**Kick-off: underwater inspection robot**

Our boat crews inspect quay walls, fish-farm nets and reservoir gates with hired divers, and wait days for them. We want a remotely operated underwater inspection robot that a crew keeps on its own boat. We will build 60 a year for our own crews.

**Stowage and handling**
- It lies flat in the boats' lockers: 800 × 700 mm, 250 mm high.
- One person lifts it over the side: 18 kg at most in air.

**Diving**
- Salt and fresh water, down to 100 m. Sealed housings are proof tested at 1.5 MPa.
- One hour's work on a charge.
- It holds position and attitude in a current of 0.8 m/s from ahead or abeam, with the tether slack. If one propulsor fails, it still comes back under control.
- It carries an instrument that weighs 1 kg in water.
- If the power or the link fails, all thrust stops and it rises by itself, with the instrument on.

**Seeing**
- At the surface the pilot sees over the water. Below, he looks ahead and, from the boat, tilts the view 50° up and 40° down.
- It brings at least 2,500 lm of its own light.

**Tether**
- Our reels stay: 200 m of tether with one data pair, no supply, and a shackle with an 8 mm pin. When the robot is stuck, crews haul on it: a short pull of 980 N, aft or up.

**Knocks**
- Pilots will run into walls, and into piles from 150 mm across, at up to 0.8 m/s. No camera may take the blow.

**Upkeep**
- It charges overnight, within 8 hours, without a seal being opened.
- A technician reaches the electronics with the outer covers in place.

# The design

## What the water asks for

- **Drag.** The front is 0.696 × 0.2 = 0.14 m²; the top camera's tip, 16 mm above that, adds under 1%. With a drag coefficient of 1.2, 0.8 m/s gives ½ × 1,025 × 1.2 × 0.14 × 0.8² = 55 N.
- **Pressure.** 1 MPa at depth, 1.5 MPa on test.
- **Blow.** 16 kg and as much entrained water at 0.8 m/s carry 10 J. Stopped in 10 mm, that is 1 kN.
- **Tether.** 980 N, over six times the robot's weight in air.
- **Energy.** The tether brings no supply, so the battery dives too.

## Eight thrusters around one flat tube

| Choice | Taken | Rejected, and why |
|---|---|---|
| Thrusters | Four upright at the corners, four level at 45° | Four level and two upright: no control of pitch, and with one upright lost, depth and roll can't be held apart |
| Arrangement | Thrusters beside the housing | Housing above the level ducts: 140 + 99 + 16 of keel and skid = 255 mm, over the limit before any camera |
| Housing | Round tube | Flat box: a 4 mm wall 116 wide sees ½ × 1.5 × 116² / 4² = 630 MPa |
| Motors | Flooded, no shaft seal | Dry motors: eight rotating seals at 1 MPa |

At 36 N a thruster, taken as the same in reverse, surge and sway are each 4 × 36 × cos 45° = 102 N, and heave is 144 N. With one level thruster lost, a pair still pushes straight ahead with 51 N. With one upright lost, a diagonal pair lifts 72 N without roll or pitch.

## Thruster

A 2814 outer-rotor motor of 320 rpm/V gives 0.03 N m/A, so 0.36 N m takes 12 A. It drives a 76 mm propeller directly at about 3,500 rpm. The shaft runs in two water-lubricated polymer bushes. In each set of four, neighbouring propellers have opposite hands.

Eight a robot make 480 ducts a year, enough to repay a mould. It parts under the vanes, has 0.7° of draft, and needs one slide for the four mounting bosses.

## Pressure housing

The 6061 tube is 140 outside and 132 inside. Two turned seats, which key it to the bulkheads, leave 3.3 mm: 1.5 × 69.3 / 3.3 = 32 MPa. A long tube of 4 mm wall buckles at about 3.9 MPa, and one of 3.3 throughout at 2.2 MPa.

The rear cap is 10 mm thick and carries all 15 fittings. Bending over its 116 mm recess is 1.24 × 1.5 × 58² / 10² = 63 MPa, or about 110 MPa between the holes. Each cap has two O-rings. A relief valve opens at 0.7 bar, when the four M3 screws hold 970 N together.

## Frame, tether and lift

Routed HDPE plates make the frame: it doesn't corrode and just floats. It would creep under the tether, so the shackle plate bolts to two 10 × 20 aluminium girders that each run under two bulkheads. Pulled up, each girder bends over the aft bulkhead: 490 N × 156 mm / 667 mm³ = 115 MPa. The HDPE above it sees about 7 MPa, fit for a short pull only. Acetal shims and nylon bushes part the stainless plate from the girders, and each girder has a zinc anode.

Foam lies high, battery and ballast low. The ballast moves along a row of holes 18 mm apart. The instrument takes its place.

## Eyes, lamps and bumper

The top camera stands above the floating waterline and is tilted by hand. The second camera sits in a 50 mm dome on a dry neck, where a micro servo tilts it ±60° through 1:1 gears. At 40° down its axis passes the bumper's front edge at z 67, with the bumper's middle at z 56.

The lamps stand 446 mm apart, away from the lenses, to light less of the silt in front of them. Six LEDs of 315 lm, with 86% through the glass, give about 1,600 lm each.

The bow bar's front is 14 mm ahead of the dome. It would stand in the bow thrusters' jets, so a channel of R42 runs through it for each jet, against a throat of R39.2. After 3 mm of give, two buffers meet the housing's front cap.

The channels let a pile in past the bar's front. With the top camera's pivot 40 mm behind the front of the bar's middle, piles under about 330 mm would reach its hood first, and tilted fully down the hood would stand 4 mm ahead of the bar. So the pivot is 74 mm behind, and 16 mm higher, as the deck rises there. A 150 mm pile wedged in a channel's mouth comes to 59 mm ahead of the pivot, and the hood reaches 44 mm at most: 15 mm are left for the 10 mm of the stop. The dome has about 12 mm. With the camera level, the deck's edge lies about 60° below the lens axis, outside the picture.

## Pieces

| Pieces | Material | Process | What it asks |
|---|---|---|---|
| Wings, keel, bulkheads, hoops, skids | HDPE | Routed | Flat outlines, inner corners for the cutter |
| Covers, bow bar, pods, propellers, nose cones, small mounts | PA12 | Powder printed | Walls near 3 mm on covers, holes for powder and air |
| Duct | PC | Injection moulded | Draft, one slide |
| Tube, caps, neck, dome ring, motor bases, lamp bodies and bezels | 6061 | Turned, milled, anodised | Round seats |
| Top camera case and bezel | 6061 | Milled, anodised | Few set-ups |
| Girders, pillars | 6061 | Sawn, drilled, tapped | Stock sections |
| Thruster brackets; tray | 5052; 6061 | Laser; brackets bent | Constant thickness |
| Tether plate, camera bracket | 316 | Laser; bracket bent | The same |
| Ballast, shafts | 316 | Sawn; shafts turned and ground | Stock sections |
| Back panel | Acrylic | Laser, bent hot | One curve |
| Floats | Rigid foam | Routed | Upright sides |
| Tether shims; camera gasket | Acetal; EPDM | Laser | Flat sheet |
| Power, control and lamp boards | FR4 | Etched, reflowed | Flat boards |

At 60 a year, a mould for each cover shape isn't worth making.

Bought: motors, speed controllers, battery, computer, modem, cameras, servo, dome, glass, seals and sealed connectors.

## Power and leads

The pack holds 266 Wh and gives 120 A. All thrusters at their rating take 8 × 12 = 96 A. A modem uses the tether's data pair. Two other poles of the same socket charge the pack at 4 A, so 18 Ah takes about 4.5 hours plus the taper.

Two fused lanes of 48 A share the thrusters. One that shorts blows its lane's fuse, and with a lane to each side all four thrusters there would stop. So one lane feeds the bow pair of level thrusters, the other the stern pair, and each a diagonal pair of upright ones. Four motor leads cross inside the housing for this. The lane that is left lifts 2 × 36 = 72 N without roll or pitch, and pushes 2 × 36 × cos 45° = 51 N ahead.

The motor bus is live only while the controller holds its arm line, which its program must drop when the link is lost. All outside leads end at the rear cap. Those of the bow drives, lamps and top camera run through slots in the bulkheads, and those of the upright thrusters under the covers. Motors, lamps and camera have M12, M10 and M8 locking sleeves, so no plug fits another kind's socket.

## Building and opening it

1. Build and test thrusters, lamps, top camera and housing separately.
2. Join bulkheads, floats and wings, then screw them to the keel.
3. Fit the thrusters, lay in the housing and close the hoops.
4. Fit covers, bow bar and top camera, then plug in and trim in a pool.

For service, vent the valve, unplug, take out four screws and draw the rear cap aft with the tray. The covers stay on. Changing a bow drive means taking off the bow bar, and an upright thruster's lead lies under the covers.

## Check against the brief

| Target | Verdict |
|---|---|
| 60 a year | Processes suit it; not costed |
| 800 × 700 × 250 mm | Met: 696 × 622 × 216, about 232 high with the top camera tilted up |
| 18 kg | Met: 16 kg budget, to be weighed |
| 100 m, 1.5 MPa | To be tested: the tube and rear cap hold by calculation, with 110 MPa at most against 240 at yield. The front cap with its 54 mm hole, the dome and the windows have still to be worked out. Fittings rated for 100 m would fall short of the proof pressure, so sockets, plugs, glands, main switch and relief valve are specified for 1.5 MPa. Their makers' sizes must be checked before buying, as larger ones may crowd the rear cap |
| One hour | Not shown: 64 min at a mean of 250 W, with no reserve for ageing or for cells charged to only 4.14 V. Holding in the full current takes 4 × 178 × (19.4 / 36)^1.5 = 280 W for thrust alone: 57 min. The crews must say how long they work in it; for the whole hour, the pack must grow |
| 0.8 m/s current | To be tested: 102 N against 55 N. Two level thrusters always run in reverse, where their flared ducts push less; that thrust must be measured. An upright thruster's bracket and duct stand behind part of each level drive's flow |
| One propulsor lost | Met by layout for a thruster that merely stops. To be tested for one that shorts: it takes its lane with it, and the other lane still lifts 72 N and pushes 51 N ahead. A test must show that the fuse blows before the pack's protection board cuts off both lanes |
| 1 kg instrument; rises by itself | To be tested: an estimated 2 N of lift is left in fresh water if the robot weighs 15.4 kg. At the full 16 kg it would sink in fresh water even with the ballast in the instrument's place, and need more foam, which isn't in the model yet. All foam must be specified to keep its volume at 1 MPa |
| Thrust stops on loss of power or link | To be tested: the arm line cuts all thrust, but the controller's program, not part of the model, must drop it when the link is lost |
| View over the water | To be tested: at the deck's front edge the window would float only just clear; where it is, it stands 16 mm higher. At 16 kg this too needs the added foam |
| 50° up, 40° down | Met on the lens axis; deck and bar show at the picture's edges |
| 2,500 lm | Met: about 3,200 lm |
| Tether: data pair, 8 mm pin | Met: modem and a 10 mm hole; the 200 m link to be tested |
| 980 N, aft or up | Met for a short pull, with 115 MPa in the girders against 240 at yield, not for a lasting one |
| Walls and piles | To be tested: by calculation a 150 mm pile in a jet channel stays 15 mm off the top camera's hood at every tilt, and about 12 mm off the dome, against 10 mm reckoned for the stop. A trial must show that the stop takes no more. A flat wall meets the lamp bezels, whose glass lies 2 mm back |
| Charging in 8 hours, sealed | Met: about 5 hours |
| Electronics with covers on | Met: the rear cap, of radius 70, has a way out of radius 72 |
| Salt water | To be tested: the housing, lamps, top camera, motor bases and thruster brackets have no anode and rely on their anodising. Any that pit at their stainless screws need anodes |



design.py (build123d, millimetres) builds the pieces and their assembly, and ends with product, the parts list, where each made piece names the folder of its shop programs. Its other words: bodies: what moves as one, the first standing still; joins: how the copies of a body hold; joints: a tree, each at 0 in the pose drawn; holds_by: the pair that keeps a setting, or hand, or load; stops: copies that meet at the end of a range; couples: gears, screws, belts and cables; cables: drawn only; order: each copy with the way it comes from, and how far; show: about six seconds of the product at work; yearly: how many are made in a year; spec: the ratings, loads, sizes and flows of such a product; drives: what moves each axis; tools: tool points with their payload; balances: it walks, flies, swims or balances. Part 1 of 4:

FILE: design.py
"""Flat underwater inspection robot with eight thrusters. x to port, y aft, z up."""
import functools
import math

from build123d import *


SIDES = (1, -1)
CORNERS = [(1, -1), (-1, -1), (1, 1), (-1, 1)]  # bow port, bow starboard, stern port, stern starboard
BASE = (Align.CENTER, Align.CENTER, Align.MIN)
TOP = (Align.CENTER, Align.CENTER, Align.MAX)
CLEAR = {2: 2.4, 2.5: 2.9, 2.9: 3.4, 3: 3.4, 3.5: 4, 4: 4.5, 4.2: 4.5, 5: 5.5, 6: 6.6, 10: 10.2}  # clearance holes
PILOT = {2.2: 1.7, 2.9: 2.3, 3.5: 2.7, 4.2: 3.2}  # for tapping screws
PITCH = {2: 0.4, 2.5: 0.45, 3: 0.5, 4: 0.7, 5: 0.8, 6: 1, 10: 1.5}  # metric coarse
WALL, GAP, SEAM = 3, 0.3, 0.5  # printed covers; their play to a machined piece, and to a printed one
WASHERS = {3: (3.2, 7, 0.5), 4: (4.3, 9, 0.8), 5: (5.3, 10, 1)}  # ISO 7089

# Thruster places
LIFT_X, LIFT_Y, LIFT_Z = 265, 177, 102
DRIVE_X, DRIVE_Y, DRIVE_Z, DRIVE_ANGLE = 140, 217, 68, 45

# Thruster, along its own z with the nose up and the mounting pad toward -x
DUCT_R, THROAT_R, DUCT_HALF = 49.5, 39.2, 26
HUB_R, STRUT_Z, STRUT_W = 20, 16, 3.6
THROAT_WALL, SKIRT_WALL, HOLLOW_TOP, DRAFT = 3.2, 2.8, 22.5, math.tan(math.radians(0.7))
PAD_X, PAD_Z, PAD_PITCH, MOUNT_WINDOW = 52, -4, 19, 15.4
NOSE_H, ARM_W, BAND_W, BAND_T, BAND_END = 26, 8, 17, 2.6, -12
NOSE_FLOOR, MOTOR_SCREW_R = 3.5, 12
FLANGE_D, FLANGE_Z, FLANGE_TOP, STEM_D, STEM_END = 35, 17, 23, 12, -1  # motor base
STEM_FIT_D, STEM_STEP_D = STEM_D - 0.05, 14  # room for the stator's glue
STATOR_D, STATOR_H, ROTOR_D, ROTOR_Z, ROTOR_TOP, ROTOR_FLOOR = 28, 16, 35, -7, 15, 4.8  # 2814 motor
SHAFT_D, JOURNAL_D, SHAFT_SEAT_D, SHAFT_TOP, CLIP_D, CLIP_W = 5, 4.88, 5.02, 28, 4, 0.75  # DIN 6799 groove
BUSH_D, BUSH_L, BUSH_FLANGE, BUSH_PRESS = 7, 6, 1, 0.05  # pressed in, the bore closes to 4.95: 0.07 of play dry, 0.04 swollen and warm
CLIP_Z, TAIL_CLIP_Z, SHAFT_END = FLANGE_TOP + BUSH_FLANGE + 1.05, ROTOR_Z - CLIP_W, ROTOR_Z - 2.5  # the bell hangs between two E-clips
PROP_R, PROP_PITCH, BLADES, BLADE_SPAN, PROP_TAIL, PROP_SCREW_R, PROP_FLOOR = 38, 76, 3, 72, -34, 9.5, 2
LEAD_D, LEAD_Z, LEAD_SLOT, LEAD_SLOT_X = 6, 30, 7, 11  # motor lead
PAD_HOLES = [(y * PAD_PITCH / 2, PAD_Z + z * PAD_PITCH / 2) for y in SIDES for z in SIDES]

# Frame
PLATE_T, DECK_Z, SKID_T = 10, 120, 6
WING_Z, KEEL_TOP = DECK_Z - PLATE_T, DRIVE_Z - PAD_X
WING_IN, WING_OUT, WING_END, BAY = 73, 262, 286, (33, 31)
GUARD_R, GUARD_HOLE_R, GUARD_FLAT = 83, 66, 62
HAND_X, HAND_L, HAND_W = 222, 130, 33
WELL_X, WELL_W, WELL_L = 124, 32, 56
BULKHEAD_Y, BULKHEAD_T, BULKHEAD_X, BULKHEAD_FOOT, BULKHEAD_TOE = 100, 12, 190, 138, 30
WING_SCREW_X, KEEL_SCREW_X, BULKHEAD_PILOT = (105, 162), (84, 124), 18
HOOP_R, HOOP_X, HOOP_Z, HOOP_EAR, HOOP_SCREW_X = 80, 87, 112, 128, 79
LEAD_WAY, LEAD_WAY_SIZE = (83, 61), (26, 18)  # where leads pass the bulkheads, plugs and all
FLOAT_X, FLOAT_Z, FLOAT_H, TENON_X, TENON_H = (92, 205), 47, 60, (119, 147), 55  # foam enough to float the top camera's window clear of the water
FLOAT_END = BULKHEAD_Y - BULKHEAD_T / 2 - GAP
SKID_X, SKID_L, SKID_W, SKID_SCREW_Y, SKID_SINK = 106, 340, 16, (-150, 0, 150), 10
BALLAST, BALLAST_X, BALLAST_PITCH, BALLAST_THREAD = (30, 58, 30), 84, 36, 12  # its lane runs between girder and skid nuts
TRIM_STEP = BALLAST_PITCH / 2
BALLAST_Y = -2  # here the robot floats a little bow up
TRIM_Y = [BALLAST_Y + k * TRIM_STEP for k in range(-4, 5)]  # a row of holes to trim by
GIRDER, GIRDER_X, GIRDER_Y, GIRDER_NOTCH = (10, 20), 62, (-110, 264), 17
GIRDER_SCREW_Y, TETHER_BOLT_Y, GIRDER_THREAD = (-82, 10, 200), (243, 257), 12
TETHER_PLATE, TETHER_T, SHACKLE_Y, SHACKLE_D = [(10, 214, 10), (44, 234, 10), (71, 234, 4), (71, 266, 4), (14, 271, 10)], 6, 257, 10  # half its outline
SHIM, TETHER_BUSH, TETHER_HOLE = (14, 32, 1), (4.2, 6, 5.5, 10, 1.5), 6.2  # they part the stainless plate from girders and bolts; the bush's bore, sleeve and flange
SHIM_Y, TETHER_Z = sum(TETHER_BOLT_Y) / 2, KEEL_TOP - SHIM[2] - TETHER_T
ANODE, ANODE_Y = (18, 8), 222  # zinc, one on each girder
GIRDER_SCREWS, TETHER_BOLTS = ([(s * GIRDER_X, y) for s in SIDES for y in row] for row in (GIRDER_SCREW_Y, TETHER_BOLT_Y))
KEEL_WINDOWS, KEEL_WINDOW_W = [(-212, -116), (116, 182)], 84  # from y to y; the lower screws of the end caps are reached through them
DRIVER_D = 12  # ways through the keel to the screws of the covers
LEAD_CLIP_AT, LEAD_CLIP_REACH, LEAD_CLIP_T = (170, -182), 10, 1.2  # keeps a lamp's lead out of the jet
KEEL = [(BULKHEAD_FOOT, 150, 40), (172, 206, 16), (144, 244, 16), (100, 236, 60)]  # a quarter of its outline
KEEL_STERN = [(76, 233, 10), (21, 210, 14)]  # cut back for the tether plate
BRACKET_T, BRACKET_BEND, BRACKET_W, BRACKET_DROP, BRACKET_REACH, BRACKET_BOLT = 4, 5, 36, -21, 82, (74, 10)

# Back
ARCH_R, ARCH_Y, ARCH_Z = 1100, 48, 190.5
SHEER_R, SHEER_Y, SHEER_Z = 3500, 60, 168  # the line where the silver rails meet the black shell
BACK_Z, BACK_FRONT, BACK_END, RAIL_BEVEL = 157, -186, 224, 4.5
BACK_ROWS = [(BACK_FRONT, 90, 86), (-90, 95, 88.5), (20, 98, 88.5), (130, 96, 88.5), (BACK_END, 89, 85)]  # y, half width, and that of the foot
RAIL_SLANT = 25  # the back is longer than the powder bed, so each rail is a piece of its own, with a seam to the tail deck
LEDGE_X, TAIL_FRONT = 68, 98  # under the panel
PANEL_X, PANEL_WAIST, PANEL_T, PANEL_FRONT, PANEL_END, NOTCH_Y, NOTCH_R = 80, 88, 3, -182, 162, 112, 88
RIB_W, RIB_Z, RIB_BLEND, RIB_SCREW_Y = 34, 170, 7, (136, 180)
RIB_ROWS = [(NOTCH_Y + 4, RIB_Z, 188.5), (160, RIB_Z, 190.5), (210, RIB_Z, 193.5), (230, 176, 195), (247, 184, 195.5)]  # y, bottom, top
SCOOP_ROWS = [(NOTCH_Y + 5, 24, 0.5), (150, 56, 7), (190, 54, 10), (BACK_END + 4, 44, 10)]  # y, half width, depth
SHELL_X, SHELL_END = 92, 192
BACK_SCREWS = [(s * x, y) for s in SIDES for x, y in ((84.5, -116), (84.5, 20), (84.5, 145), (73.5, 112), (73.5, 181))]
SHELL_SCREWS, SHELL_PEGS = ([(s * 82, y) for s in SIDES for y in row] for row in ((-142, 158), (0,)))
VENT_W, VENT_L, NOTCH_VENT_X = 3, 36, (22, 58)  # slots along the panel's round notch

# Shoulders and bow
SHOULDER = [(92.6, -36, 14), (92.6, -190, 60), (106, -266, 16), (177, -268, 16), (179, -130, 200), (168, -42, 40)]  # x, y, corner radius
SHOULDER_H, SHOULDER_LEAN, SHOULDER_EDGE = 38, 9, 8
SHOULDER_SCREWS = [(122, -53), (121, -150), (165, -163)]
SHOULDER_FLOAT_H, SHOULDER_FLOAT_IN, FLOAT_GROOVE, FLOAT_GROOVE_Y = 34.7, 12, (10, 16), (-LIFT_Y, -BULKHEAD_Y)
FOREDECK_ROWS = [(0, -276, 138, 162), (45, -276, 138, 162), (75, -276, 142, 160), (100, -284, 146, 154), (130, -290, 148, 150), (162, -290, 148, 149), (186, -285, 143, 144)]  # x, front, brow, rear height
FOREDECK_SCREWS = [(s * 79, -195) for s in SIDES]  # from below
DECK_SCREWS, DECK_SCREW_Z, DECK_WELL_D = [(s * 174, -274) for s in SIDES], 142, 7.5  # one sunk in each end of the foredeck
SEAT_Z, GROMMET_AT, GROMMET_LEAN = 159, (55, -226.4, 146.8), 24
GROMMET_HOLE, GROMMET_D, GROMMET_LIP, GROMMET_BARB = 15, 18, 2.5, 0.6  # the lead's plug passes the hole
BAR_ROWS = [(0, -292, -216, 44, 68, 24), (40, -293, -220, 44, 68, 28), (85, -299, -226, 48, 71, 38), (120, -306, -244, 54, 77, 38), (160, -315, -280, 64, 88, 8), (188, -318, -274, 68, 94, 0)]  # x, y0, y1, z0, z1, chin
CHIN_SHARES = (0, 0.1, 0.7, 1, 0)  # of the chin's depth, from the bar's front to its back: the underside rakes down to the keel
JET_R, JET_L, JET_EDGE = 42, 200, 2  # a channel through the bar for each bow drive's jet, wider than the throat
BAR_POST_D, BAR_VENT_Y, BAR_DRAIN_D, BAR_DRAINS = 12, -258, 6, [(60, -243), (124, -264)]  # each chamber has its vent and drain
BAR_END, BAR_POSTS = BAR_ROWS[-1][0], [(s * 24, -228) for s in SIDES]
BUFFER_W, BUFFER_Z, BUFFER_GAP = 10, (46, 60), 3  # the bar is the bumper: under a blow, two buffers meet the front cap
TONGUE, TONGUE_Y, TONGUE_Z, TONGUE_SCREW_X = (20, 22, 10), -296, 80, 178

# Lamps, along their own z with the window up
LAMP_X, LAMP_Y, LAMP_Z = 223, -336, 82
POD_R, POD_FRONT, POD_END, POD_SCREW_Y = 24, 16, 96, (-267, -254)
LAMP_D, LAMP_FACE, LAMP_END, LAMP_THREAD, LAMP_SCREW_Z = 40, -7, -52, 10, -36
BEZEL_D, BEZEL_L, BEZEL_RELIEF, LAMP_APERTURE, LAMP_GLASS = 45, 15, (40.4, 2), 31, (38, 5)
LAMP_ROOM_D, LAMP_FLOOR, LAMP_WAY_D = 30, -10.5, 5.5  # the LEDs stand close behind the glass, and clear of the lead's way
LED_BOARD_D, LED_BOARD_T, LED_SCREW_R = 29, 0.8, 10.5  # thin, and on heat paste
GLAND_THREAD, LAMP_SCREW_THREAD, LED_THREAD = 12, 9, 5.5  # depths
LAMP_SEAL, THIN_D, GLAND_L = (32, 1.5), 4, 10  # O-ring, and the leads and glands of lamps and camera

# Top camera, along its own z with the window up and y to the sky
PIVOT_Y, PIVOT_Z, CAMERA_Z, CAMERA_FACE_Y = -218, 187, 193.5, -238  # so far aft that a pile in a jet channel can't reach the hood
CASE_W, CASE_H, CASE_L, CASE_BEVEL = 68, 41, 33, (7, 10)
CASE_ROOM, CASE_STEP = (40, 26, 23), (4, 18)
WINDOW, APERTURE = (49, 35, 5), (42, 26)
CAMERA_SEAL, CAMERA_LAND, ROOM_CORNER = (42, 1.5), 1.2, 4.5  # the groove alone sets the squeeze
GASKET_T, GASKET_SQUEEZE = 1.5, 0.3  # the bezel seats on the case, and only this gasket presses the glass
WINDOW_POCKET = WINDOW[2] + GASKET_T - GASKET_SQUEEZE
CAMERA_BEZEL_T, HOOD_T, HOOD_REACH, HOOD_LAP, HOOD_NOTCH = 8, 2, 17, 7, (9, 9)
CAMERA_SCREWS, HOOD_SCREWS = ([(s * 29, y) for s in SIDES for y in row] for row in ((7, -7), (0,)))
CAMERA_SINK = (6, 4)  # the bezel's screws, at 0.9 N m, bear on the bezel under the hood
MODULE, MODULE_SCREW_X, MODULE_FEET = (36, 24), 14.5, 3
CAMERA_THREAD, MODULE_THREAD, PIVOT_THREAD = 8, 6.2, 8  # depths
FORK_T, FORK_W, FORK_TOP, FORK_CORNER, FORK_SCREW_X, PIVOT_HOLE, FRICTION_T = 2, 26, 9, 5, 18, 4.3, 3
CAMERA_RANGE, STOP_R, STOP_PIN, STOP_DEPTH, STOP_SLOT = (-60, 30), 12, (4, 12), 7, 4.4  # a pin in the starboard side meets two horns of the bracket
STOP_HOLE = 3.98  # reamed for a press fit on the ISO 2338 m6 pin
ELBOW_Z, ELBOW_L, ELBOW_RISE = 12, 20, 30  # the camera's gland turns its lead to port and up

# Pressure housing, along its own z
TUBE_Z, TUBE_FRONT, TUBE_L, TUBE_D, TUBE_BORE, SEAL_BORE = 92, -140, 300, 140, 132, 133
TUBE_END = TUBE_FRONT + TUBE_L
SADDLE_D, SADDLE_W = 138.6, BULKHEAD_T + 2 * SEAM  # two turned seats key the tube to the bulkheads
SADDLE_SEATS = [(TUBE_END - s * BULKHEAD_Y - SADDLE_W / 2, TUBE_END - s * BULKHEAD_Y + SADDLE_W / 2) for s in SIDES]
MOUTH_D, MOUTH_L, MOUTH_RAMP, PILOT_D, PILOT_L = 135, 7.5, 2.8, 134.9, 7.2  # the O-rings, 134.3 across at most, pass the screw holes untouched
CAP_T, SPIGOT_L, SPIGOT_D, SPIGOT_ROOM, SPIGOT_STEP = 8, 24, 132.9, (116, 122), 9  # the room takes a socket spanner of 24 on every port nut
CAP_SEAL, GROOVE_D, GROOVE_W, GROOVE_Z = (125, 3), 128.2, 4, (-12.6, -18.8)  # stretched 2.6%
CAP_FLOOR, CAP_SCREW_Z, CAP_SCREW_ANGLES = -2, 4.5, (0, 180, 250, 290)  # reached under the wings and through the keel, with all covers on
PRY_X, PRY_W, DRAW_R = 67.7, 2.5, TUBE_D / 2 + 2  # a slot for a blade on each side of a cap; the way that the rear cap takes under the tail
NECK_Z, NECK_L, NECK_D, NECK_BORE, NECK_LIP, NECK_THREAD = 100, 102, 56, 50, (45, 8), 10  # carries the dome under the foredeck; its tip stays 14 behind the bow bar's front
NECK_FLANGE, NECK_SPIGOT, NECK_SEAT_D, NECK_SEAL, NECK_SCREW_R = (78, 5), (53.9, 3), 54, (57, 1.5), 34.5
DOME_R, DOME_WALL, DOME_FLANGE, DOME_SEAL = 25, 3, (54, 3), (48, 1.5)
RING_D, RING_T, RING_BORE, RING_SKIRT, RING_RELIEF = 60, 5, 50.6, 9, (56.4, 2)
CAP_THREAD, FACE_THREAD, PILLAR_THREAD = 6.3, 6.3, 6.6  # depths
PORT_R, PORT_INNER_R, PORT_L, PORT_HEAD, PORT_SEAL = 46, 23, 18, 18, (11.5, 1.5)
PORT_FLAT, PORT_CORNER, LOCK_WASHER = 4, 2, (10.5, 18, 0.9)  # each fitting has a flat on its thread and stands in a D-hole, so no torque reaches its nut
PORT_ANGLES = {"bow lift": 60, "stern lift": 30, "lamp": 0, "stern drive": -30, "bow drive": -60}  # to port and starboard alike
MIDDLE_PORTS = {"switch": PORT_R, "depth": PORT_INNER_R, "tether": 0, "relief": -PORT_INNER_R, "camera": -PORT_R}  # heights; only low fittings stand next to the tether's plug
MOTOR_BARREL, LAMP_BARREL, SIGNAL_BARREL = 12, 10, 8  # the sockets' threads for the plugs' locking sleeves: no plug enters a socket of another kind
BARREL_Z, SLEEVE_WALL, PLUG_END = (6, 15), 2, 32
PLUG_WAY_D = MOTOR_BARREL + 2 * SLEEVE_WALL + 1
SPINDLE_D, SPINDLE_Z, KNOB_PIN_Z, KNOB_Z, KNOB_WING = 6, (10, 26), 19, (60, 76), (26, 6)  # the switch's knob stands clear behind plugs and leads
PILLAR_X, PILLAR_Z, PILLAR_W, PILLAR_L, PILLAR_SINK = 20.5, 102.5, 20, 50, (8, 15.5)
PILLAR_END = TUBE_END + CAP_FLOOR

# Tray
TRAY_Z, TRAY_T, TRAY_X, TRAY_FRONT, TRAY_END, EAR_END = 89.5, 4, 58, -108, 110, 138  # thick enough to lead 30 W aft
EAR_SCREW_Y, EAR_THREAD = (116, 131), 6.8
BATTERY, BATTERY_Z, SADDLE_L, SADDLE_R = (76, 200, 38), 41.5, 18, 65.4
BATTERY_NOTCH = (51, -34, 8)  # x, and from y to y
SADDLE_SCREWS = [(x * 53, y * 94) for x, y in CORNERS]
BOARD_T, STANDOFF_L, STANDOFF_D, STACK_H = 1.6, 8, 4.2, 18
BOARD_Z = TRAY_Z - TRAY_T + STANDOFF_L
CONTROL_Z = BOARD_Z + BOARD_T + STACK_H
ESC, ESC_AT, ESC_PITCH = (42, 44, 9), (27, 84), 30.5
ESC_HOLES = [(x * ESC_PITCH / 2, y * ESC_PITCH / 2) for x, y in CORNERS]
POWER_BOARD, POWER_AT, POWER_HOLES = (100, 60), (0, 28), [(x * 46, y * 26) for x, y in CORNERS]
GAP_PAD, GAP_PAD_AT = (20, 45, 4.5), [(29, 6), (8.5, 6), (-30, 2)]  # stuck on the tray, and squeezed to 4 under the power board's fuses, MOSFETs and converters, clear of its pins
COMPUTER, CONTROL_BOARD, STACK_AT, STACK_HOLES = (56, 85), (56, 65), (-20, -38), [(x * 24.5, y * 29) for x, y in CORNERS]
MODEM, MODEM_AT, MODEM_HOLES = (30, 60), (32, -48), [(x * 11.5, y * 26.5) for x, y in CORNERS]
TILT_Y = TUBE_FRONT - CAP_T - NECK_L - DOME_FLANGE[1]  # the middle of the dome
GEAR_MODULE, GEAR_TEETH, BACKLASH, GEAR_X, YOKE_X, STUB_D = 1.5, 18, 0.3, (12, 14.5), (14.8, 18), 5
GEAR_SPAN = GEAR_MODULE * GEAR_TEETH
HORN_X, HORN_SCREW_R, SERVO_TAB_X, SERVO_TAB_Y = -GEAR_X[0], 5, -3, (-8.5, 19.5)
SERVO = ((-9, 14), (-6, 17), (-6, 6))
GUIDE_Y, CHEEK_SCREWS = (52, 62), [(57, 6.5), (57, -6.5)]
EYE_BOARD, EYE_HOLES, EYE_Y0, CRADLE_Y = 22, [(8.6, 8.6), (-8.6, -8.6)], 3, (5.5, 8)
MOUNT_T, MOUNT_SCREWS = 4, [(s * (ESC_AT[0] - ESC_PITCH / 2), -ESC_AT[1] - ESC_PITCH / 2) for s in SIDES]
# Sockets: the middle of each, on its board
POWER_PLUGS = {"battery": (43.5, 4), "esc port": (-10, 2.5), "esc starboard": (-10, 21.5), "switch": (26.5, -23), "charge": (36.5, -23), "link": (-6.5, -25), "modem": (17.5, -25), "lamp port": (-45, 13), "lamp starboard": (-45, 2)}
LANE_PITCH, BATTERY_PITCH = 10, 13  # of the bullet plugs
CONTROL_PLUGS = {"esc port": (9, 27.5), "esc starboard": (-9, 27.5), "link": (23, 12), "depth": (-23, 12), "servo": (23, -6), "pack": (23, -17), "computer": (0, -27.5)}


# ---------------------------------------------------------------- ways of drawing

def at(x=0, y=0, z=0, up=(0, 0, 1), along=None):
    """A place whose z points up and whose x points along."""
    return Location(Plane((x, y, z), along or ((0, 1, 0) if abs(up[0]) > 0.99 else (1, 0, 0) if up[0] == 0 else (0, 0, 1)), up))


UP, DOWN, AFT, AHEAD = (0, 0, 1), (0, 0, -1), (0, 1, 0), (0, -1, 0)


def polar(r, angle):
    return r * math.cos(math.radians(angle)), r * math.sin(math.radians(angle))


def outline(points):
    """A face through points (x, y) or (x, y, corner radius)."""
    area = sum(a[0] * b[1] - b[0] * a[1] for a, b in zip(points, points[1:] + points[:1]))
    face = Face(Wire.make_polygon([p[:2] for p in (points if area > 0 else points[::-1])]))
    for x, y, r in (p for p in points if len(p) > 2):
        face = face.fillet_2d(r, [min(face.vertices(), key=lambda v: math.hypot(v.X - x, v.Y - y))])
    return face


def both_x(points):
    return points + [(-p[0], *p[1:]) for p in reversed(points)]


def both_y(points):
    return points + [(p[0], -p[1], *p[2:]) for p in reversed(points)]


def turned(points, mode=Mode.ADD):
    """Revolves a half section (r, z) about z."""
    revolve(Plane.XZ * outline(points), Axis.Z, mode=mode)


def block(x, y, z, mode=Mode.ADD):
    """A box between the limits x, y and z."""
    with Locations((sum(x) / 2, sum(y) / 2, sum(z) / 2)):
        Box(*(abs(b - a) for a, b in (x, y, z)), mode=mode)


def pegs(places, d, length, mode=Mode.ADD):
    with Locations(*places):
        Cylinder(d / 2, length, align=BASE, mode=mode)


def holes(places, d, depth):
    """Holes that go in against each place's z."""
    with Locations(*places):
        Cylinder(d / 2, depth, align=TOP, mode=Mode.SUBTRACT)


def core_depth(d, depth):
    """How deep the tap drill goes under a blind thread."""
    return depth + 2 * PITCH[d]


def tapped(places, d, depth):
    holes(places, d, depth)
    holes(places, d - PITCH[d], core_depth(d, depth))


def face_groove(seal):
    """Inner and outer diameter and depth of the groove for an O-ring on a face: 20% squeeze."""
    bore, cord = seal
    return bore, round(bore + 2.7 * cord, 1), round(0.8 * cord, 2)


def cut_face_groove(seal, z, way=-1):
    inner, outer, depth = face_groove(seal)
    turned([(inner / 2, z), (outer / 2, z), (outer / 2, z + way * depth), (inner / 2, z + way * depth)], Mode.SUBTRACT)


def fair(rows, count):
    """Rows at even steps, on curves through the given ones that never overshoot them."""
    rates = [[(v - u) / (b[0] - a[0]) for u, v in zip(a, b)] for a, b in zip(rows, rows[1:])]
    slopes = [rates[0], *([2 * p * q / (p + q) if p * q > 0 else 0 for p, q in zip(a, b)] for a, b in zip(rates, rates[1:])), rates[-1]]
    out = []
    for i in range(count):
        s = rows[0][0] + i * (rows[-1][0] - rows[0][0]) / (count - 1)
        k = max(j for j in range(len(rows) - 1) if rows[j][0] <= s + 1e-9)
        h = rows[k + 1][0] - rows[k][0]
        t = (s - rows[k][0]) / h
        out.append([(1 + 2 * t) * (1 - t) ** 2 * a + t * (1 - t) ** 2 * h * p + t * t * (3 - 2 * t) * b + t * t * (t - 1) * h * q for a, b, p, q in zip(rows[k], rows[k + 1], slopes[k], slopes[k + 1])])
    return out


def across(rows):
    """Rows from the centre line to port, with their mirror image to starboard."""
    return [(-r[0], *r[1:]) for r in rows[:0:-1]] + rows


def arch_z(y, drop=0):
    return ARCH_Z - ARCH_R + math.sqrt((ARCH_R - drop) ** 2 - (y - ARCH_Y) ** 2)


def under_arch(drop):
    """All that lies more than drop under the arch of the back."""
    ends = (BACK_FRONT - 20, BACK_END + 20)
    top = Edge.make_three_point_arc(*((-120, y, arch_z(y, drop)) for y in (ends[0], ARCH_Y, ends[1])))
    sides = Wire.make_polygon([top @ 1, (-120, ends[1], DECK_Z), (-120, ends[0], DECK_Z), top @ 0], close=False)
    return Solid.extrude(Face(Wire([top, *sides.edges()])), (240, 0, 0))


# ---------------------------------------------------------------- thruster

def drafted(size, z):
    """What a size at the duct's parting plane comes to at z; a negative size is an inner face."""
    return abs(size - DRAFT * (STRUT_Z - z))


def duct_hollow(outer):
    """Half section of the hollow behind the duct's throat, out to the skirt or, at the mount, beyond it."""
    wall, low = THROAT_R + THROAT_WALL, BAND_END
    rim = [(outer, low), (outer, HOLLOW_TOP + 0.3)] if outer else [(drafted(SKIRT_WALL - DUCT_R, low), low), (drafted(SKIRT_WALL - DUCT_R, HOLLOW_TOP), HOLLOW_TOP, 1.8)]
    return [(drafted(wall, low), low), *rim, (drafted(wall, HOLLOW_TOP), HOLLOW_TOP, 1.8)]


def mount_window():
    """Plan of the opening in the skirt that the mount's bosses stand in."""
    return outline(both_y([(-35, MOUNT_WINDOW), (-80, MOUNT_WINDOW + 45 * DRAFT)]))


def make_duct():
    """Moulded: a throat and a skirt joined at the lip, four vanes, the motor's cup and four bosses."""
    wall, lip = THROAT_R + THROAT_WALL, DUCT_HALF - 3
    fin = lambda half: outline(both_x([(drafted(half, BAND_END - 2), BAND_END - 2), (drafted(half, DUCT_HALF), DUCT_HALF)]))
    with BuildPart() as hollow:
        turned(duct_hollow(0))
        extrude(Plane.XZ * fin(1), DUCT_R, both=True, mode=Mode.SUBTRACT)
        extrude(Plane.YZ * fin(1), DUCT_R, dir=(1, 0, 0), mode=Mode.SUBTRACT)
        extrude(Plane.YZ * fin(MOUNT_WINDOW + SKIRT_WALL), DUCT_R, dir=(-1, 0, 0), mode=Mode.SUBTRACT)
    with BuildPart() as window:
        turned(duct_hollow(60))
        extrude(mount_window(), 40, both=True, mode=Mode.INTERSECT)
    with BuildPart() as vanes:
        for plane in (Plane.YZ, Plane.XZ):
            extrude(plane * outline(both_x([(STRUT_W / 2, STRUT_Z), (STRUT_W / 2 - 0.5, DUCT_HALF - 0.8, 1)])), DUCT_R, both=True)
        turned([(0, STRUT_Z), (wall - 1, STRUT_Z), (wall - 1, lip - 1), (DUCT_R - 3, DUCT_HALF - 1), (0, DUCT_HALF)], Mode.INTERSECT)
    with BuildPart() as duct:
        with BuildSketch(Plane.XZ):
            with BuildLine():
                throat = Line((drafted(-THROAT_R, -DUCT_HALF), -DUCT_HALF), (THROAT_R, STRUT_Z))
                mouth = Spline(throat @ 1, (DUCT_R - 3, DUCT_HALF), tangents=((0.03, 1), (1, 0.05)))
                edge = RadiusArc(mouth @ 1, (DUCT_R - 0.1, lip), 3.1)
                Polyline(edge @ 1, (DUCT_R, STRUT_Z), (drafted(DUCT_R, BAND_END), BAND_END), (drafted(wall, BAND_END), BAND_END), (wall - 1, -DUCT_HALF), throat @ 0)
            make_face()
        revolve(axis=Axis.Z)
        add(hollow.part, mode=Mode.SUBTRACT)
        turned([(0, STRUT_Z), (HUB_R + 0.15, STRUT_Z), (HUB_R, DUCT_HALF), (0, DUCT_HALF)])
        add(vanes.part)
        add(window.part, mode=Mode.SUBTRACT)
        with BuildSketch(Plane.YZ.offset(-THROAT_R - 1.3)):
            with Locations((0, PAD_Z)):
                Rectangle(PAD_PITCH + 2, PAD_PITCH + 2)
                Rectangle(PAD_PITCH - 2, PAD_PITCH - 2, mode=Mode.SUBTRACT)
        extrude(amount=-9, taper=1)
        with Locations(*[at(-THROAT_R - 0.4, y, z, (-1, 0, 0)) for y, z in PAD_HOLES]):
            Cone(4.2, 4, PAD_X - THROAT_R - 0.4, align=BASE)
        holes([at(-PAD_X, y, z, (-1, 0, 0)) for y, z in PAD_HOLES], 4, 10.5)  # for M3 heat-set inserts
        turned([(0, STRUT_Z), (FLANGE_D / 2 + GAP + 0.1, STRUT_Z), (FLANGE_D / 2 + GAP, FLANGE_TOP), (0, FLANGE_TOP)], Mode.SUBTRACT)
        holes([(0, 0, DUCT_HALF)], PLUG_WAY_D, 4)  # the motor's plug goes through first, and its lead then drops into the slot
        holes([(0, s * MOTOR_SCREW_R, DUCT_HALF) for s in SIDES], CLEAR[3], 4)
        holes([(*polar(DUCT_R - 4.9, 45 + 90 * k), DUCT_HALF) for k in range(4)], 1.6, 6)  # let the air out of the hollow
        extrude(Plane.XZ * outline([(-4, FLANGE_TOP), (-HUB_R - 1, FLANGE_TOP), (-HUB_R - 6, DUCT_HALF + 1), (-4, DUCT_HALF + 1)]), LEAD_SLOT / 2, both=True, mode=Mode.SUBTRACT)
    return duct.part


def ogive(r, z, height):
    """Half section of a cone with a round tip, standing on z."""
    flank = Edge.make_spline([(r, z), (0.74 * r, z + 0.62 * height), (0, z + height)], [(0, math.copysign(1, height)), (-1, 0)])
    return Plane.XZ * Face(Wire([flank, *Wire.make_polygon([(0, z + height), (0, z), (r, z)], close=False).edges()]))


def make_nose_cone():
    reach, wells = DUCT_R + GAP + BAND_T, [(0, s * MOTOR_SCREW_R, DUCT_HALF) for s in SIDES]
    with BuildPart() as bands:
        turned([(DUCT_R + GAP, BAND_END), (reach, BAND_END), (reach, DUCT_HALF + 3.5, 3.5), (DUCT_R - 5, DUCT_HALF + 3.5), (DUCT_R - 5, DUCT_HALF + GAP), (DUCT_R + GAP, DUCT_HALF + GAP)])
        block((-BAND_W / 2, BAND_W / 2), (-60, 60), (-30, 40), Mode.INTERSECT)
    with BuildPart() as room:
        revolve(ogive(HUB_R - 2, DUCT_HALF, NOSE_H - 2), Axis.Z)
        pegs(wells, 9.5, NOSE_H, Mode.SUBTRACT)
    with BuildPart() as cone:
        revolve(ogive(HUB_R, DUCT_HALF, NOSE_H), Axis.Z)
        extrude(Plane.XZ * outline(both_x([(ARM_W / 2, DUCT_HALF + 0.5), (ARM_W / 2 - 1, DUCT_HALF + 6, 2.5)])), DUCT_R - 1, both=True)
        add(bands.part)
        add(room.part, mode=Mode.SUBTRACT)
        pegs(wells, CLEAR[3], NOSE_H, Mode.SUBTRACT)
        pegs([(x, y, z + NOSE_FLOOR) for x, y, z in wells], 6.3, NOSE_H, Mode.SUBTRACT)
        pegs([(0, 0, DUCT_HALF)], 2, NOSE_H + 1, Mode.SUBTRACT)  # lets the air out
        extrude(Plane.YZ.offset(-10) * outline(both_x([(LEAD_SLOT / 2, DUCT_HALF - 1), (LEAD_SLOT / 2, LEAD_Z + 3.5, 3)])), -12, mode=Mode.SUBTRACT)
    return cone.part


def make_propeller(hand=1):
    """Three helicoid blades on a hub that slips over the magnet bell."""
    wells = [at(s * PROP_SCREW_R, 0, ROTOR_Z, DOWN) for s in SIDES]
    sections = []
    for share, tip, thick in ((-0.5, 29, 1), (-0.36, 35.6, 2), (-0.18, PROP_R - 0.2, 2.8), (0, PROP_R, 3), (0.18, PROP_R - 0.2, 2.8), (0.36, 36.4, 2), (0.5, 31, 1)):
        angle = share * BLADE_SPAN
        z, edge = 2 + PROP_PITCH * angle / 360, max(thick / 2, 0.9)
        sections.append(Plane.XZ.rotated((0, 0, hand * angle)) * outline([(HUB_R - 1, z - thick / 2), (tip, z - edge / 2), (tip, z + edge / 2), (HUB_R - 1, z + thick / 2)]))
    with BuildPart() as blade:
        loft(sections)
    with BuildPart() as room:
        revolve(ogive(HUB_R - 2.3, ROTOR_Z, PROP_TAIL - ROTOR_Z + 2), Axis.Z)
        pegs(wells, 9, 30, Mode.SUBTRACT)
    with BuildPart() as propeller:
        revolve(ogive(HUB_R, ROTOR_Z, PROP_TAIL - ROTOR_Z), Axis.Z)
        pegs([(0, 0, ROTOR_Z)], 2 * HUB_R, ROTOR_TOP - ROTOR_Z - 0.5)
        with PolarLocations(0, BLADES, 30):
            add(blade.part)
        pegs([(0, 0, ROTOR_Z)], ROTOR_D + 2 * GAP, 30, Mode.SUBTRACT)
        add(room.part, mode=Mode.SUBTRACT)
        pegs(wells, CLEAR[3], 30, Mode.SUBTRACT)
        pegs([w * Pos(0, 0, PROP_FLOOR) for w in wells], 6.3, 30, Mode.SUBTRACT)
        pegs([(0, 0, PROP_TAIL - 1)], 4, 6, Mode.SUBTRACT)  # drain
    return propeller.part


def make_propeller_right():
    return make_propeller(1)


def make_propeller_left():
    return make_propeller(-1)


def make_motor_base():
    with BuildPart() as base:
        turned([(BUSH_D / 2, STEM_END + 0.3), (BUSH_D / 2 + 0.3, STEM_END), (STEM_FIT_D / 2 - 0.4, STEM_END), (STEM_FIT_D / 2, STEM_END + 0.4), (STEM_FIT_D / 2, STATOR_H), (STEM_STEP_D / 2, STATOR_H), (STEM_STEP_D / 2, FLANGE_Z),
                (FLANGE_D / 2, FLANGE_Z), (FLANGE_D / 2, FLANGE_TOP - 0.4), (FLANGE_D / 2 - 0.4, FLANGE_TOP), (BUSH_D / 2 + 0.3, FLANGE_TOP), (BUSH_D / 2, FLANGE_TOP - 0.3)])
        holes([(0, s * MOTOR_SCREW_R, FLANGE_TOP) for s in SIDES], 3, FLANGE_TOP - FLANGE_Z)
        with BuildSketch(Plane.XY.offset(FLANGE_Z)):
            SlotCenterPoint((-FLANGE_D / 2, 0), (-LEAD_SLOT_X, 0), LEAD_SLOT)
        extrude(amount=FLANGE_TOP - FLANGE_Z, mode=Mode.SUBTRACT)
    return base.part


def make_shaft():
    seat, r = ROTOR_Z + ROTOR_FLOOR, JOURNAL_D / 2
    with BuildPart() as shaft:
        turned([(0, SHAFT_END), (SHAFT_SEAT_D / 2 - 0.3, SHAFT_END), (SHAFT_SEAT_D / 2, SHAFT_END + 0.3), (SHAFT_SEAT_D / 2, seat), (r, seat + 0.2), (r, SHAFT_TOP - 0.4), (r - 0.4, SHAFT_TOP), (0, SHAFT_TOP)])
        for z in (CLIP_Z, TAIL_CLIP_Z):
            turned([(CLIP_D / 2, z), (SHAFT_D, z), (SHAFT_D, z + CLIP_W), (CLIP_D / 2, z + CLIP_W)], Mode.SUBTRACT)
    return shaft.part


def make_stator():
    with BuildPart() as stator:
        turned([(STEM_D / 2, 0), (STATOR_D / 2, 0, 1.5), (STATOR_D / 2, STATOR_H, 1), (STEM_D / 2, STATOR_H)])
    return stator.part


def make_rotor():
    with BuildPart() as rotor:
        turned([(SHAFT_D / 2, ROTOR_Z), (ROTOR_D / 2, ROTOR_Z, 0.5), (ROTOR_D / 2, ROTOR_TOP), (STATOR_D / 2 + 0.5, ROTOR_TOP), (STATOR_D / 2 + 0.5, ROTOR_Z + ROTOR_FLOOR), (SHAFT_D / 2, ROTOR_Z + ROTOR_FLOOR)])
        pegs([(s * PROP_SCREW_R, 0, ROTOR_Z) for s in SIDES], 3, ROTOR_FLOOR, Mode.SUBTRACT)
        pegs([(0, s * PROP_SCREW_R, ROTOR_Z) for s in SIDES], 5, ROTOR_FLOOR, Mode.SUBTRACT)  # lets water through the bell
    return rotor.part


def make_bush():
    with BuildPart() as bush:
        turned([(SHAFT_D / 2, -BUSH_L), ((BUSH_D + BUSH_PRESS) / 2, -BUSH_L), ((BUSH_D + BUSH_PRESS) / 2, 0), (5.5, 0), (5.5, BUSH_FLANGE), (SHAFT_D / 2, BUSH_FLANGE)])
    return bush.part


def bracket_holes():
    return [at(-PAD_X, y, z, (1, 0, 0)) for y, z in PAD_HOLES]


def make_thruster_bracket():
    """Hooks over the wing plate; drawn about the thruster's axis."""
    t, r, top = BRACKET_T, BRACKET_BEND, DECK_Z - LIFT_Z
    with BuildPart() as bracket:
        extrude(Plane.XZ * outline([(-PAD_X, BRACKET_DROP), (-PAD_X, top + t, r + t), (-BRACKET_REACH, top + t), (-BRACKET_REACH, top), (-PAD_X - t, top, r), (-PAD_X - t, BRACKET_DROP)]), BRACKET_W / 2, both=True)
        holes(bracket_holes(), CLEAR[3], t)
        holes([(-BRACKET_BOLT[0], s * BRACKET_BOLT[1], top + t) for s in SIDES], CLEAR[4], t)
    return bracket.part


# ---------------------------------------------------------------- frame

def drive_place(sx, sy):
    c, s = polar(1, DRIVE_ANGLE)
    return at(sx * DRIVE_X, sy * DRIVE_Y, DRIVE_Z, (-sx * s, sy * c, 0), UP)


def lift_place(sx, sy):
    return at(sx * LIFT_X, sy * LIFT_Y, LIFT_Z, UP, (sx, 0, 0))


def spot(place, *point):
    return tuple(round(v, 3) for v in (place * Pos(*point)).position)


def wing_holes():
    """Holes of the port wing by diameter; alike fore and aft, so that it serves to starboard too."""
    small = [p for p in SHELL_SCREWS + SHELL_PEGS + FOREDECK_SCREWS if p[0] > 0] + SHOULDER_SCREWS
    large = [(x, BULKHEAD_Y) for x in WING_SCREW_X] + [(LIFT_X - BRACKET_BOLT[0], LIFT_Y + s * BRACKET_BOLT[1]) for s in SIDES] + [(LAMP_X, y) for y in POD_SCREW_Y]
    return {d: sorted({(x, s * y) for x, y in points for s in SIDES}) for d, points in ((PILOT[3.5], DECK_SCREWS[:1]), (PILOT[4.2], [LEAD_CLIP_AT]), (CLEAR[3.5], small), (CLEAR[4.2], large))}


def make_wing_plate():
    bay = sorted(spot(drive_place(1, 1), 0, y * BAY[0], z)[:2] for y, z in ((-1, 16), (-1, -BAY[1]), (1, -BAY[1]), (1, 20)))  # room for the level duct
    notch = [(WING_IN, BULKHEAD_Y - 8), (HOOP_X + 2, BULKHEAD_Y - 8, 4), (HOOP_X + 2, BULKHEAD_Y + 8, 4), (WING_IN, BULKHEAD_Y + 8)]
    guard = lambda angle: tuple(a + b for a, b in zip((LIFT_X, LIFT_Y), polar(GUARD_R, angle)))
    with BuildPart() as wing:
        with BuildSketch() as plan:
            add(outline(both_y(notch + [(WING_IN, bay[0][1], 5), (*bay[0], 5), (*bay[1], 6), (*bay[3], 6), (*bay[2], 10), (bay[2][0], WING_END, 8), (206, WING_END, 60), guard(68), (WING_OUT, LIFT_Y)])))
            with Locations(*[(LIFT_X, s * LIFT_Y) for s in SIDES]):
                Circle(GUARD_R)
            fillet([v for v in plan.vertices() if abs(v.X - WING_OUT) < 0.01], 35)
            with BuildSketch(mode=Mode.PRIVATE) as opening:
                Circle(GUARD_HOLE_R)
                with Locations((-GUARD_FLAT, 0)):
                    Rectangle(20, 100, align=(Align.MAX, Align.CENTER), mode=Mode.SUBTRACT)
                fillet([v for v in opening.vertices() if abs(v.X + GUARD_FLAT) < 0.01], 10)
            with Locations(*[(LIFT_X, s * LIFT_Y) for s in SIDES]):
                add(opening.sketch, mode=Mode.SUBTRACT)
            with Locations((HAND_X, 0)):
                SlotOverall(HAND_L, HAND_W, 90, mode=Mode.SUBTRACT)
            with Locations((WELL_X, 0)):
                RectangleRounded(WELL_W, WELL_L, 10, mode=Mode.SUBTRACT)
        extrude(amount=PLATE_T)
        for d, points in wing_holes().items():
            holes([(x, y, PLATE_T) for x, y in points], d, PLATE_T)
    return wing.part


def ballast_screws():
    return [(sx * BALLAST_X, BALLAST_Y + sy * BALLAST_PITCH / 2) for sx, sy in CORNERS]


def shoulder_screws():
    return [(sx * x, sy * y) for sx, sy in CORNERS for x, y in SHOULDER_SCREWS]


def keel_holes():
    return {CLEAR[3]: [spot(drive_place(*c), -PAD_X, y, z)[:2] for c in CORNERS for y, z in PAD_HOLES],
            CLEAR[4]: [(sx * x, sy * BULKHEAD_Y) for sx, sy in CORNERS for x in KEEL_SCREW_X] + [(s * SKID_X, y) for s in SIDES for y in SKID_SCREW_Y] + BAR_POSTS + GIRDER_SCREWS,
            CLEAR[5]: [(s * BALLAST_X, y) for s in SIDES for y in TRIM_Y],
            DRIVER_D: [(x, y) for x, y in SHELL_SCREWS + FOREDECK_SCREWS + shoulder_screws() if abs(x) < BULKHEAD_FOOT]}


def make_keel_plate():
    with BuildPart() as keel:
        with BuildSketch():
            add(outline(both_x([(x, -y, r) for x, y, r in reversed(KEEL)] + KEEL + KEEL_STERN)))
            for y0, y1 in KEEL_WINDOWS:
                with Locations((0, (y0 + y1) / 2)):
                    RectangleRounded(KEEL_WINDOW_W, y1 - y0, 16, mode=Mode.SUBTRACT)
            with GridLocations(28, 0, 3, 1):
                SlotOverall(160, 16, 90, mode=Mode.SUBTRACT)  # drains
        extrude(amount=PLATE_T)
        for d, points in keel_holes().items():
            holes([(x, y, PLATE_T) for x, y in points], d, PLATE_T)
    return keel.part


def bulkhead_holes():
    """Pilot holes in the upper and lower edges."""
    return [at(x, z, BULKHEAD_T / 2, (0, way, 0)) for xs, z, way in (((*WING_SCREW_X, HOOP_SCREW_X), WING_Z, 1), (KEEL_SCREW_X, KEEL_TOP, -1)) for x in xs]

def make_bulkhead():
    """Four alike, each one side of a saddle. Drawn flat: y is the height in the robot."""
    with BuildPart() as bulkhead:
        with BuildSketch():
            add(outline([(BULKHEAD_TOE, WING_Z), (BULKHEAD_TOE, KEEL_TOP), (BULKHEAD_FOOT, KEEL_TOP), (BULKHEAD_FOOT + 6, 36, 12), (BULKHEAD_X, 54, 12), (BULKHEAD_X, WING_Z)]))
            with Locations((0, TUBE_Z)):
                Circle(SADDLE_D / 2, mode=Mode.SUBTRACT)
                Rectangle(SADDLE_D, 40, align=(Align.CENTER, Align.MIN), mode=Mode.SUBTRACT)
            with Locations((sum(TENON_X) / 2, FLOAT_Z + TENON_H / 2)):
                RectangleRounded(TENON_X[1] - TENON_X[0] + 7, TENON_H, 3.5, mode=Mode.SUBTRACT)
            with Locations((GIRDER_X, KEEL_TOP)):
                RectangleRounded(GIRDER_NOTCH, 2 * GIRDER[1], 3.5, mode=Mode.SUBTRACT)
            with Locations(LEAD_WAY):
                SlotOverall(*LEAD_WAY_SIZE, 90, mode=Mode.SUBTRACT)
        extrude(amount=BULKHEAD_T)
        holes(bulkhead_holes(), PILOT[4.2], BULKHEAD_PILOT)
    return bulkhead.part


def hoop_holes():
    return [at(s * HOOP_SCREW_X, HOOP_EAR, BULKHEAD_T / 2, (0, 1, 0)) for s in SIDES]


def make_hoop():
    with BuildPart() as hoop:
        with BuildSketch() as face:
            with Locations((0, TUBE_Z)):
                Circle(HOOP_R)
            with Locations((0, HOOP_Z)):
                Rectangle(2 * HOOP_X, HOOP_EAR - HOOP_Z, align=(Align.CENTER, Align.MIN))
                Rectangle(200, 200, align=(Align.CENTER, Align.MAX), mode=Mode.SUBTRACT)
            fillet([v for v in face.vertices() if abs(v.Y - HOOP_EAR) < 0.01 and abs(v.X) < HOOP_R], 3.5)
            with Locations((0, TUBE_Z)):
                Circle(SADDLE_D / 2, mode=Mode.SUBTRACT)
        extrude(amount=BULKHEAD_T)
        holes(hoop_holes(), CLEAR[4.2], HOOP_EAR - HOOP_Z)
    return hoop.part


def make_skid():
    with BuildPart() as skid:
        with BuildSketch():
            SlotOverall(SKID_L, SKID_W, 90)
        extrude(amount=SKID_T)
        with Locations(*[(0, y, SKID_T) for y in SKID_SCREW_Y]):
            CounterSinkHole(CLEAR[4] / 2, SKID_SINK / 2, counter_sink_angle=90)
    return skid.part


def make_ballast():
    with BuildPart() as ballast:
        Box(*BALLAST, align=BASE)
        tapped([(0, s * BALLAST_PITCH / 2, BALLAST[2]) for s in SIDES], 5, BALLAST_THREAD)
    return ballast.part


def girder_holes(row):
    return [at(0, y, 0, DOWN) for y in row]


def anode_hole(s=1):
    return at(-s * GIRDER[0] / 2, ANODE_Y, GIRDER[1] / 2, (-s, 0, 0))


def make_girder():
    """Two run along the keel and under both bulkheads, which take the tether's pull from above."""
    with BuildPart() as girder:
        block((-GIRDER[0] / 2, GIRDER[0] / 2), GIRDER_Y, (0, GIRDER[1]))
        tapped(girder_holes(GIRDER_SCREW_Y), 4, GIRDER_THREAD)
        holes(girder_holes(TETHER_BOLT_Y), CLEAR[4], GIRDER[1])
        holes([anode_hole()], 4, GIRDER[0])  # its bare thread is the anode's contact
    return girder.part


def make_tether_plate():
    """Takes the tether's shackle; it lies across under the girders' ends."""
    with BuildPart() as plate:
        extrude(outline(both_x(TETHER_PLATE)), TETHER_T)
        holes([(x, y, TETHER_T) for x, y in TETHER_BOLTS], TETHER_HOLE, TETHER_T)
        holes([(0, SHACKLE_Y, TETHER_T)], SHACKLE_D, TETHER_T)
    return plate.part


def make_tether_shim():
    """Insulates the tether plate from a girder."""
    with BuildPart() as shim:
        with BuildSketch():
            RectangleRounded(*SHIM[:2], 2)
        extrude(amount=SHIM[2])
        holes([(0, y - SHIM_Y, SHIM[2]) for y in TETHER_BOLT_Y], CLEAR[4], SHIM[2])
    return shim.part


def make_side_float():
    """Rigid closed-cell foam; its tenons lie in the bulkheads."""
    (a, b), y = TENON_X, FLOAT_END
    with BuildPart() as foam:
        with BuildSketch():
            add(outline(both_y([(FLOAT_X[0], y, 6), (a - 14, y), (a - 14, y - 7, 6.5), (a, y - 7, 6.5), (a, y + BULKHEAD_T, 3), (b, y + BULKHEAD_T, 3), (b, y - 7, 6.5), (b + 14, y - 7, 6.5), (b + 14, y), (FLOAT_X[1], y, 6)])))
            with Locations((WELL_X, 0)):
                RectangleRounded(WELL_W - 8, WELL_L, 10, mode=Mode.SUBTRACT)
            with Locations(*both_y(SHOULDER_SCREWS[:1])):
                Circle(DRIVER_D / 2 + 2, mode=Mode.SUBTRACT)
        extrude(amount=FLOAT_H)
        for s in SIDES:
            block(FLOAT_X, (s * y, s * (y + BULKHEAD_T)), (TENON_H, FLOAT_H), Mode.SUBTRACT)
    return foam.part


# ---------------------------------------------------------------- covers

def panel_plan(grow=0):
    with BuildSketch() as plan:
        with BuildLine():
            sides = [ThreePointArc((s * (PANEL_X + grow), PANEL_FRONT - grow), (s * (PANEL_WAIST + grow), (PANEL_FRONT + PANEL_END) / 2), (s * (PANEL_X + grow), PANEL_END + grow)) for s in SIDES]
            for end in (0, 1):
                Line(sides[0] @ end, sides[1] @ end)
        make_face()
        with Locations((0, NOTCH_Y + NOTCH_R)):
            Circle(NOTCH_R - grow, mode=Mode.SUBTRACT)
    return plan.sketch


def panel_edge(y):
    """Half the panel's width at y."""
    half, bulge = (PANEL_END - PANEL_FRONT) / 2, PANEL_WAIST - PANEL_X
    radius = (half ** 2 + bulge ** 2) / (2 * bulge)
    return PANEL_WAIST - radius + math.sqrt(radius ** 2 - (y - PANEL_FRONT - half) ** 2)


def vented_panel_plan():
    """A shallow bite in each edge lets the air out at the crown"""
    with BuildSketch() as plan:
        add(panel_plan())
        with Locations(*[(s * panel_edge(ARCH_Y), ARCH_Y) for s in SIDES]):
            SlotOverall(VENT_L, 2 * VENT_W, 90, mode=Mode.SUBTRACT)
    return plan.sketch


def make_back_panel():
    with BuildPart() as panel:
        extrude(vented_panel_plan(), ARCH_Z + 1)
        add(under_arch(0), mode=Mode.INTERSECT)
        add(under_arch(PANEL_T), mode=Mode.SUBTRACT)
        lean = (0, arch_z(PANEL_FRONT) - ARCH_Z + ARCH_R, ARCH_Y - PANEL_FRONT)
        split(bisect_by=Plane((0, PANEL_FRONT, arch_z(PANEL_FRONT)), z_dir=lean))  # the front edge is square to the sheet
    return panel.part


def sheer_z(y):
    return SHEER_Z - SHEER_R + math.sqrt(SHEER_R ** 2 - (y - SHEER_Y) ** 2)


def rail_section(y, half, foot):
    """Across both rails: a foot inside the shell's lip, a flank, a crease and a bevel."""
    low, top = sheer_z(y), arch_z(y)
    place = lambda s, x, share: (s * x, y, low + share * (top - low))
    flank = lambda s: Edge.make_three_point_arc(place(s, half - 2.5, 0), place(s, half - 0.6, 0.28), place(s, half, 0.56))
    bevel = lambda s: Edge.make_three_point_arc(place(s, half, 0.56), place(s, half - 0.4 * RAIL_BEVEL, 0.81), place(s, half - RAIL_BEVEL, 1))
    under = Wire.make_polygon([flank(-1) @ 0, (-foot, y, low), (-foot, y, BACK_Z), (foot, y, BACK_Z), (foot, y, low), flank(1) @ 0], close=False)
    return Face(Wire([flank(1), bevel(1), Edge.make_line(bevel(1) @ 1, bevel(-1) @ 1), bevel(-1), flank(-1), *under.edges()]))


def scoop():
    """The valley between the two tail tips."""
    sections = []
    for y, half, depth in fair(SCOOP_ROWS, 7):
        z = arch_z(y) + 1
        floor = Edge.make_three_point_arc((-half, y, z), (0, y, z - depth - 1), (half, y, z))
        sections.append(Wire([floor, *Wire.make_polygon([floor @ 1, (0, y, z + 9), floor @ 0], close=False).edges()]))
    return Solid.make_loft(sections)


@functools.cache
def back_skin():
    """The silver back as one shape; the rails and the tail deck are cut from it."""
    with BuildPart() as room:
        extrude(Plane.XY.offset(BACK_Z - 1) * outline(both_x([(PANEL_X + 3, BACK_FRONT + 8, 6), (PANEL_X + 3, SHELL_END - WALL, 6)])), 50)
        add(under_arch(PANEL_T + GAP + WALL), mode=Mode.INTERSECT)
        block((-62, 62), (NOTCH_Y, BACK_END), (RIB_Z - 1, 200), Mode.SUBTRACT)
        block((-RIB_W / 2 - WALL, RIB_W / 2 + WALL), (NOTCH_Y, BACK_END), (RIB_Z - WALL, 200), Mode.SUBTRACT)
        pegs([(x, y, BACK_Z - 2) for x, y in BACK_SCREWS], 9, 50, Mode.SUBTRACT)
    with BuildPart() as recess:
        extrude(panel_plan(GAP), ARCH_Z + 5)
        add(under_arch(PANEL_T), mode=Mode.SUBTRACT)
    with BuildPart() as back:
        loft([rail_section(*row) for row in fair(BACK_ROWS, 11)])
        extrude(Plane.YZ * outline([(SHELL_END, BACK_Z), (BACK_END + 2, arch_z(BACK_END) - 4), (BACK_END + 2, BACK_Z - 5), (SHELL_END, BACK_Z - 5)]), 100, both=True, mode=Mode.SUBTRACT)
        add([recess.part, room.part], mode=Mode.SUBTRACT)
        holes([at(x, y, BACK_Z, DOWN) for x, y in BACK_SCREWS], PILOT[3.5], 12)
    return back.part


@functools.cache
def make_rail_port():
    """With the ledge that the panel is glued on; drawn on the slant, as it lies in the printer."""
    edge, front, rear = PANEL_X + GAP, PANEL_FRONT + 1, TAIL_FRONT - 2 * GAP
    with BuildPart() as rail:
        extrude(outline([(edge, -200), (120, -200), (120, 240), (edge, 240), (edge, rear), (LEDGE_X, rear), (LEDGE_X, front), (edge, front)]), 200)
        add(back_skin(), mode=Mode.INTERSECT)
        block((LEDGE_X - 1, panel_edge(ARCH_Y + VENT_L / 2)), (ARCH_Y - VENT_L / 2, ARCH_Y + VENT_L / 2), (ARCH_Z - 10, ARCH_Z), Mode.SUBTRACT)  # the air's way to the crown's vent
    with BuildPart() as slanted:
        add(rail.part, rotation=(RAIL_SLANT, 0, 0))
    return slanted.part


def make_rail_starboard():
    with BuildPart() as rail:
        add(mirror(make_rail_port(), Plane.YZ, mode=Mode.PRIVATE))
    return rail.part


def cut_draw_way():
    """The rear cap and the tray leave aft through this"""
    pegs([at(0, TUBE_END, TUBE_Z, AFT)], 2 * DRAW_R, BACK_END - TUBE_END, Mode.SUBTRACT)


def make_tail_deck():
    with BuildSketch(Plane.XY.offset(BACK_Z)) as vents:
        with Locations(*[(s * sum(NOTCH_VENT_X) / 2, TAIL_FRONT - 1) for s in SIDES]):
            Rectangle(NOTCH_VENT_X[1] - NOTCH_VENT_X[0], NOTCH_R, align=(Align.CENTER, Align.MIN))
        with Locations((0, NOTCH_Y + NOTCH_R)):
            Circle(NOTCH_R - VENT_W, mode=Mode.SUBTRACT)
    with BuildPart() as tail:
        block((GAP - PANEL_X, PANEL_X - GAP), (TAIL_FRONT, BACK_END + 1), (BACK_Z, 200))
        add(back_skin(), mode=Mode.INTERSECT)
        add(scoop(), mode=Mode.SUBTRACT)
        block((-RIB_W / 2 - SEAM, RIB_W / 2 + SEAM), (RIB_ROWS[0][0] - SEAM, BACK_END + 5), (RIB_Z, 200), Mode.SUBTRACT)
        holes([(0, y, RIB_Z) for y in RIB_SCREW_Y], CLEAR[2.9], WALL)
        extrude(vents.sketch, ARCH_Z - BACK_Z + 1, mode=Mode.SUBTRACT)
        holes([(0, sum(RIB_SCREW_Y) / 2, RIB_Z)], 6, WALL)  # floods the rib
        cut_draw_way()
    return tail.part


def make_tail_rib():
    half, end = RIB_W / 2, RIB_ROWS[-1][0]
    with BuildPart() as rib:
        loft([Plane((0, y, 0), (1, 0, 0), AHEAD) * outline(both_x([(half, RIB_Z), (half, top, RIB_BLEND)])) for y, _, top in fair(RIB_ROWS, 6)])
        extrude(Plane.YZ * outline([(y, low) for y, low, _ in RIB_ROWS[2:]] + [(end + 1, RIB_ROWS[-1][1]), (end + 1, RIB_Z - 1), (RIB_ROWS[2][0], RIB_Z - 1)]), RIB_W, both=True, mode=Mode.SUBTRACT)
        with BuildSketch(Plane.XY.offset(RIB_Z)):
            add(outline(both_x([(half - WALL, RIB_ROWS[0][0] + WALL, 3), (half - WALL, RIB_ROWS[2][0] - WALL, 3)])))
            with Locations(*[(0, y) for y in RIB_SCREW_Y]):
                Circle(4, mode=Mode.SUBTRACT)
        extrude(amount=15, mode=Mode.SUBTRACT)
        holes([at(0, y, RIB_Z, DOWN) for y in RIB_SCREW_Y], PILOT[2.9], 12)
        holes([at(0, end, RIB_ROWS[-1][1] - 0.5, AFT)], 5, end - RIB_ROWS[2][0] + 2 * WALL)  # air vent
    return rib.part


def lead_notch(y):
    """Drops over a lift thruster's lead."""
    return Plane.YZ * outline([(y - 4.5, DECK_Z - 1), (y + 4.5, DECK_Z - 1), (y + 4.5, LIFT_Z + LEAD_Z + 4.5, 4), (y - 4.5, LIFT_Z + LEAD_Z + 4.5, 4)])
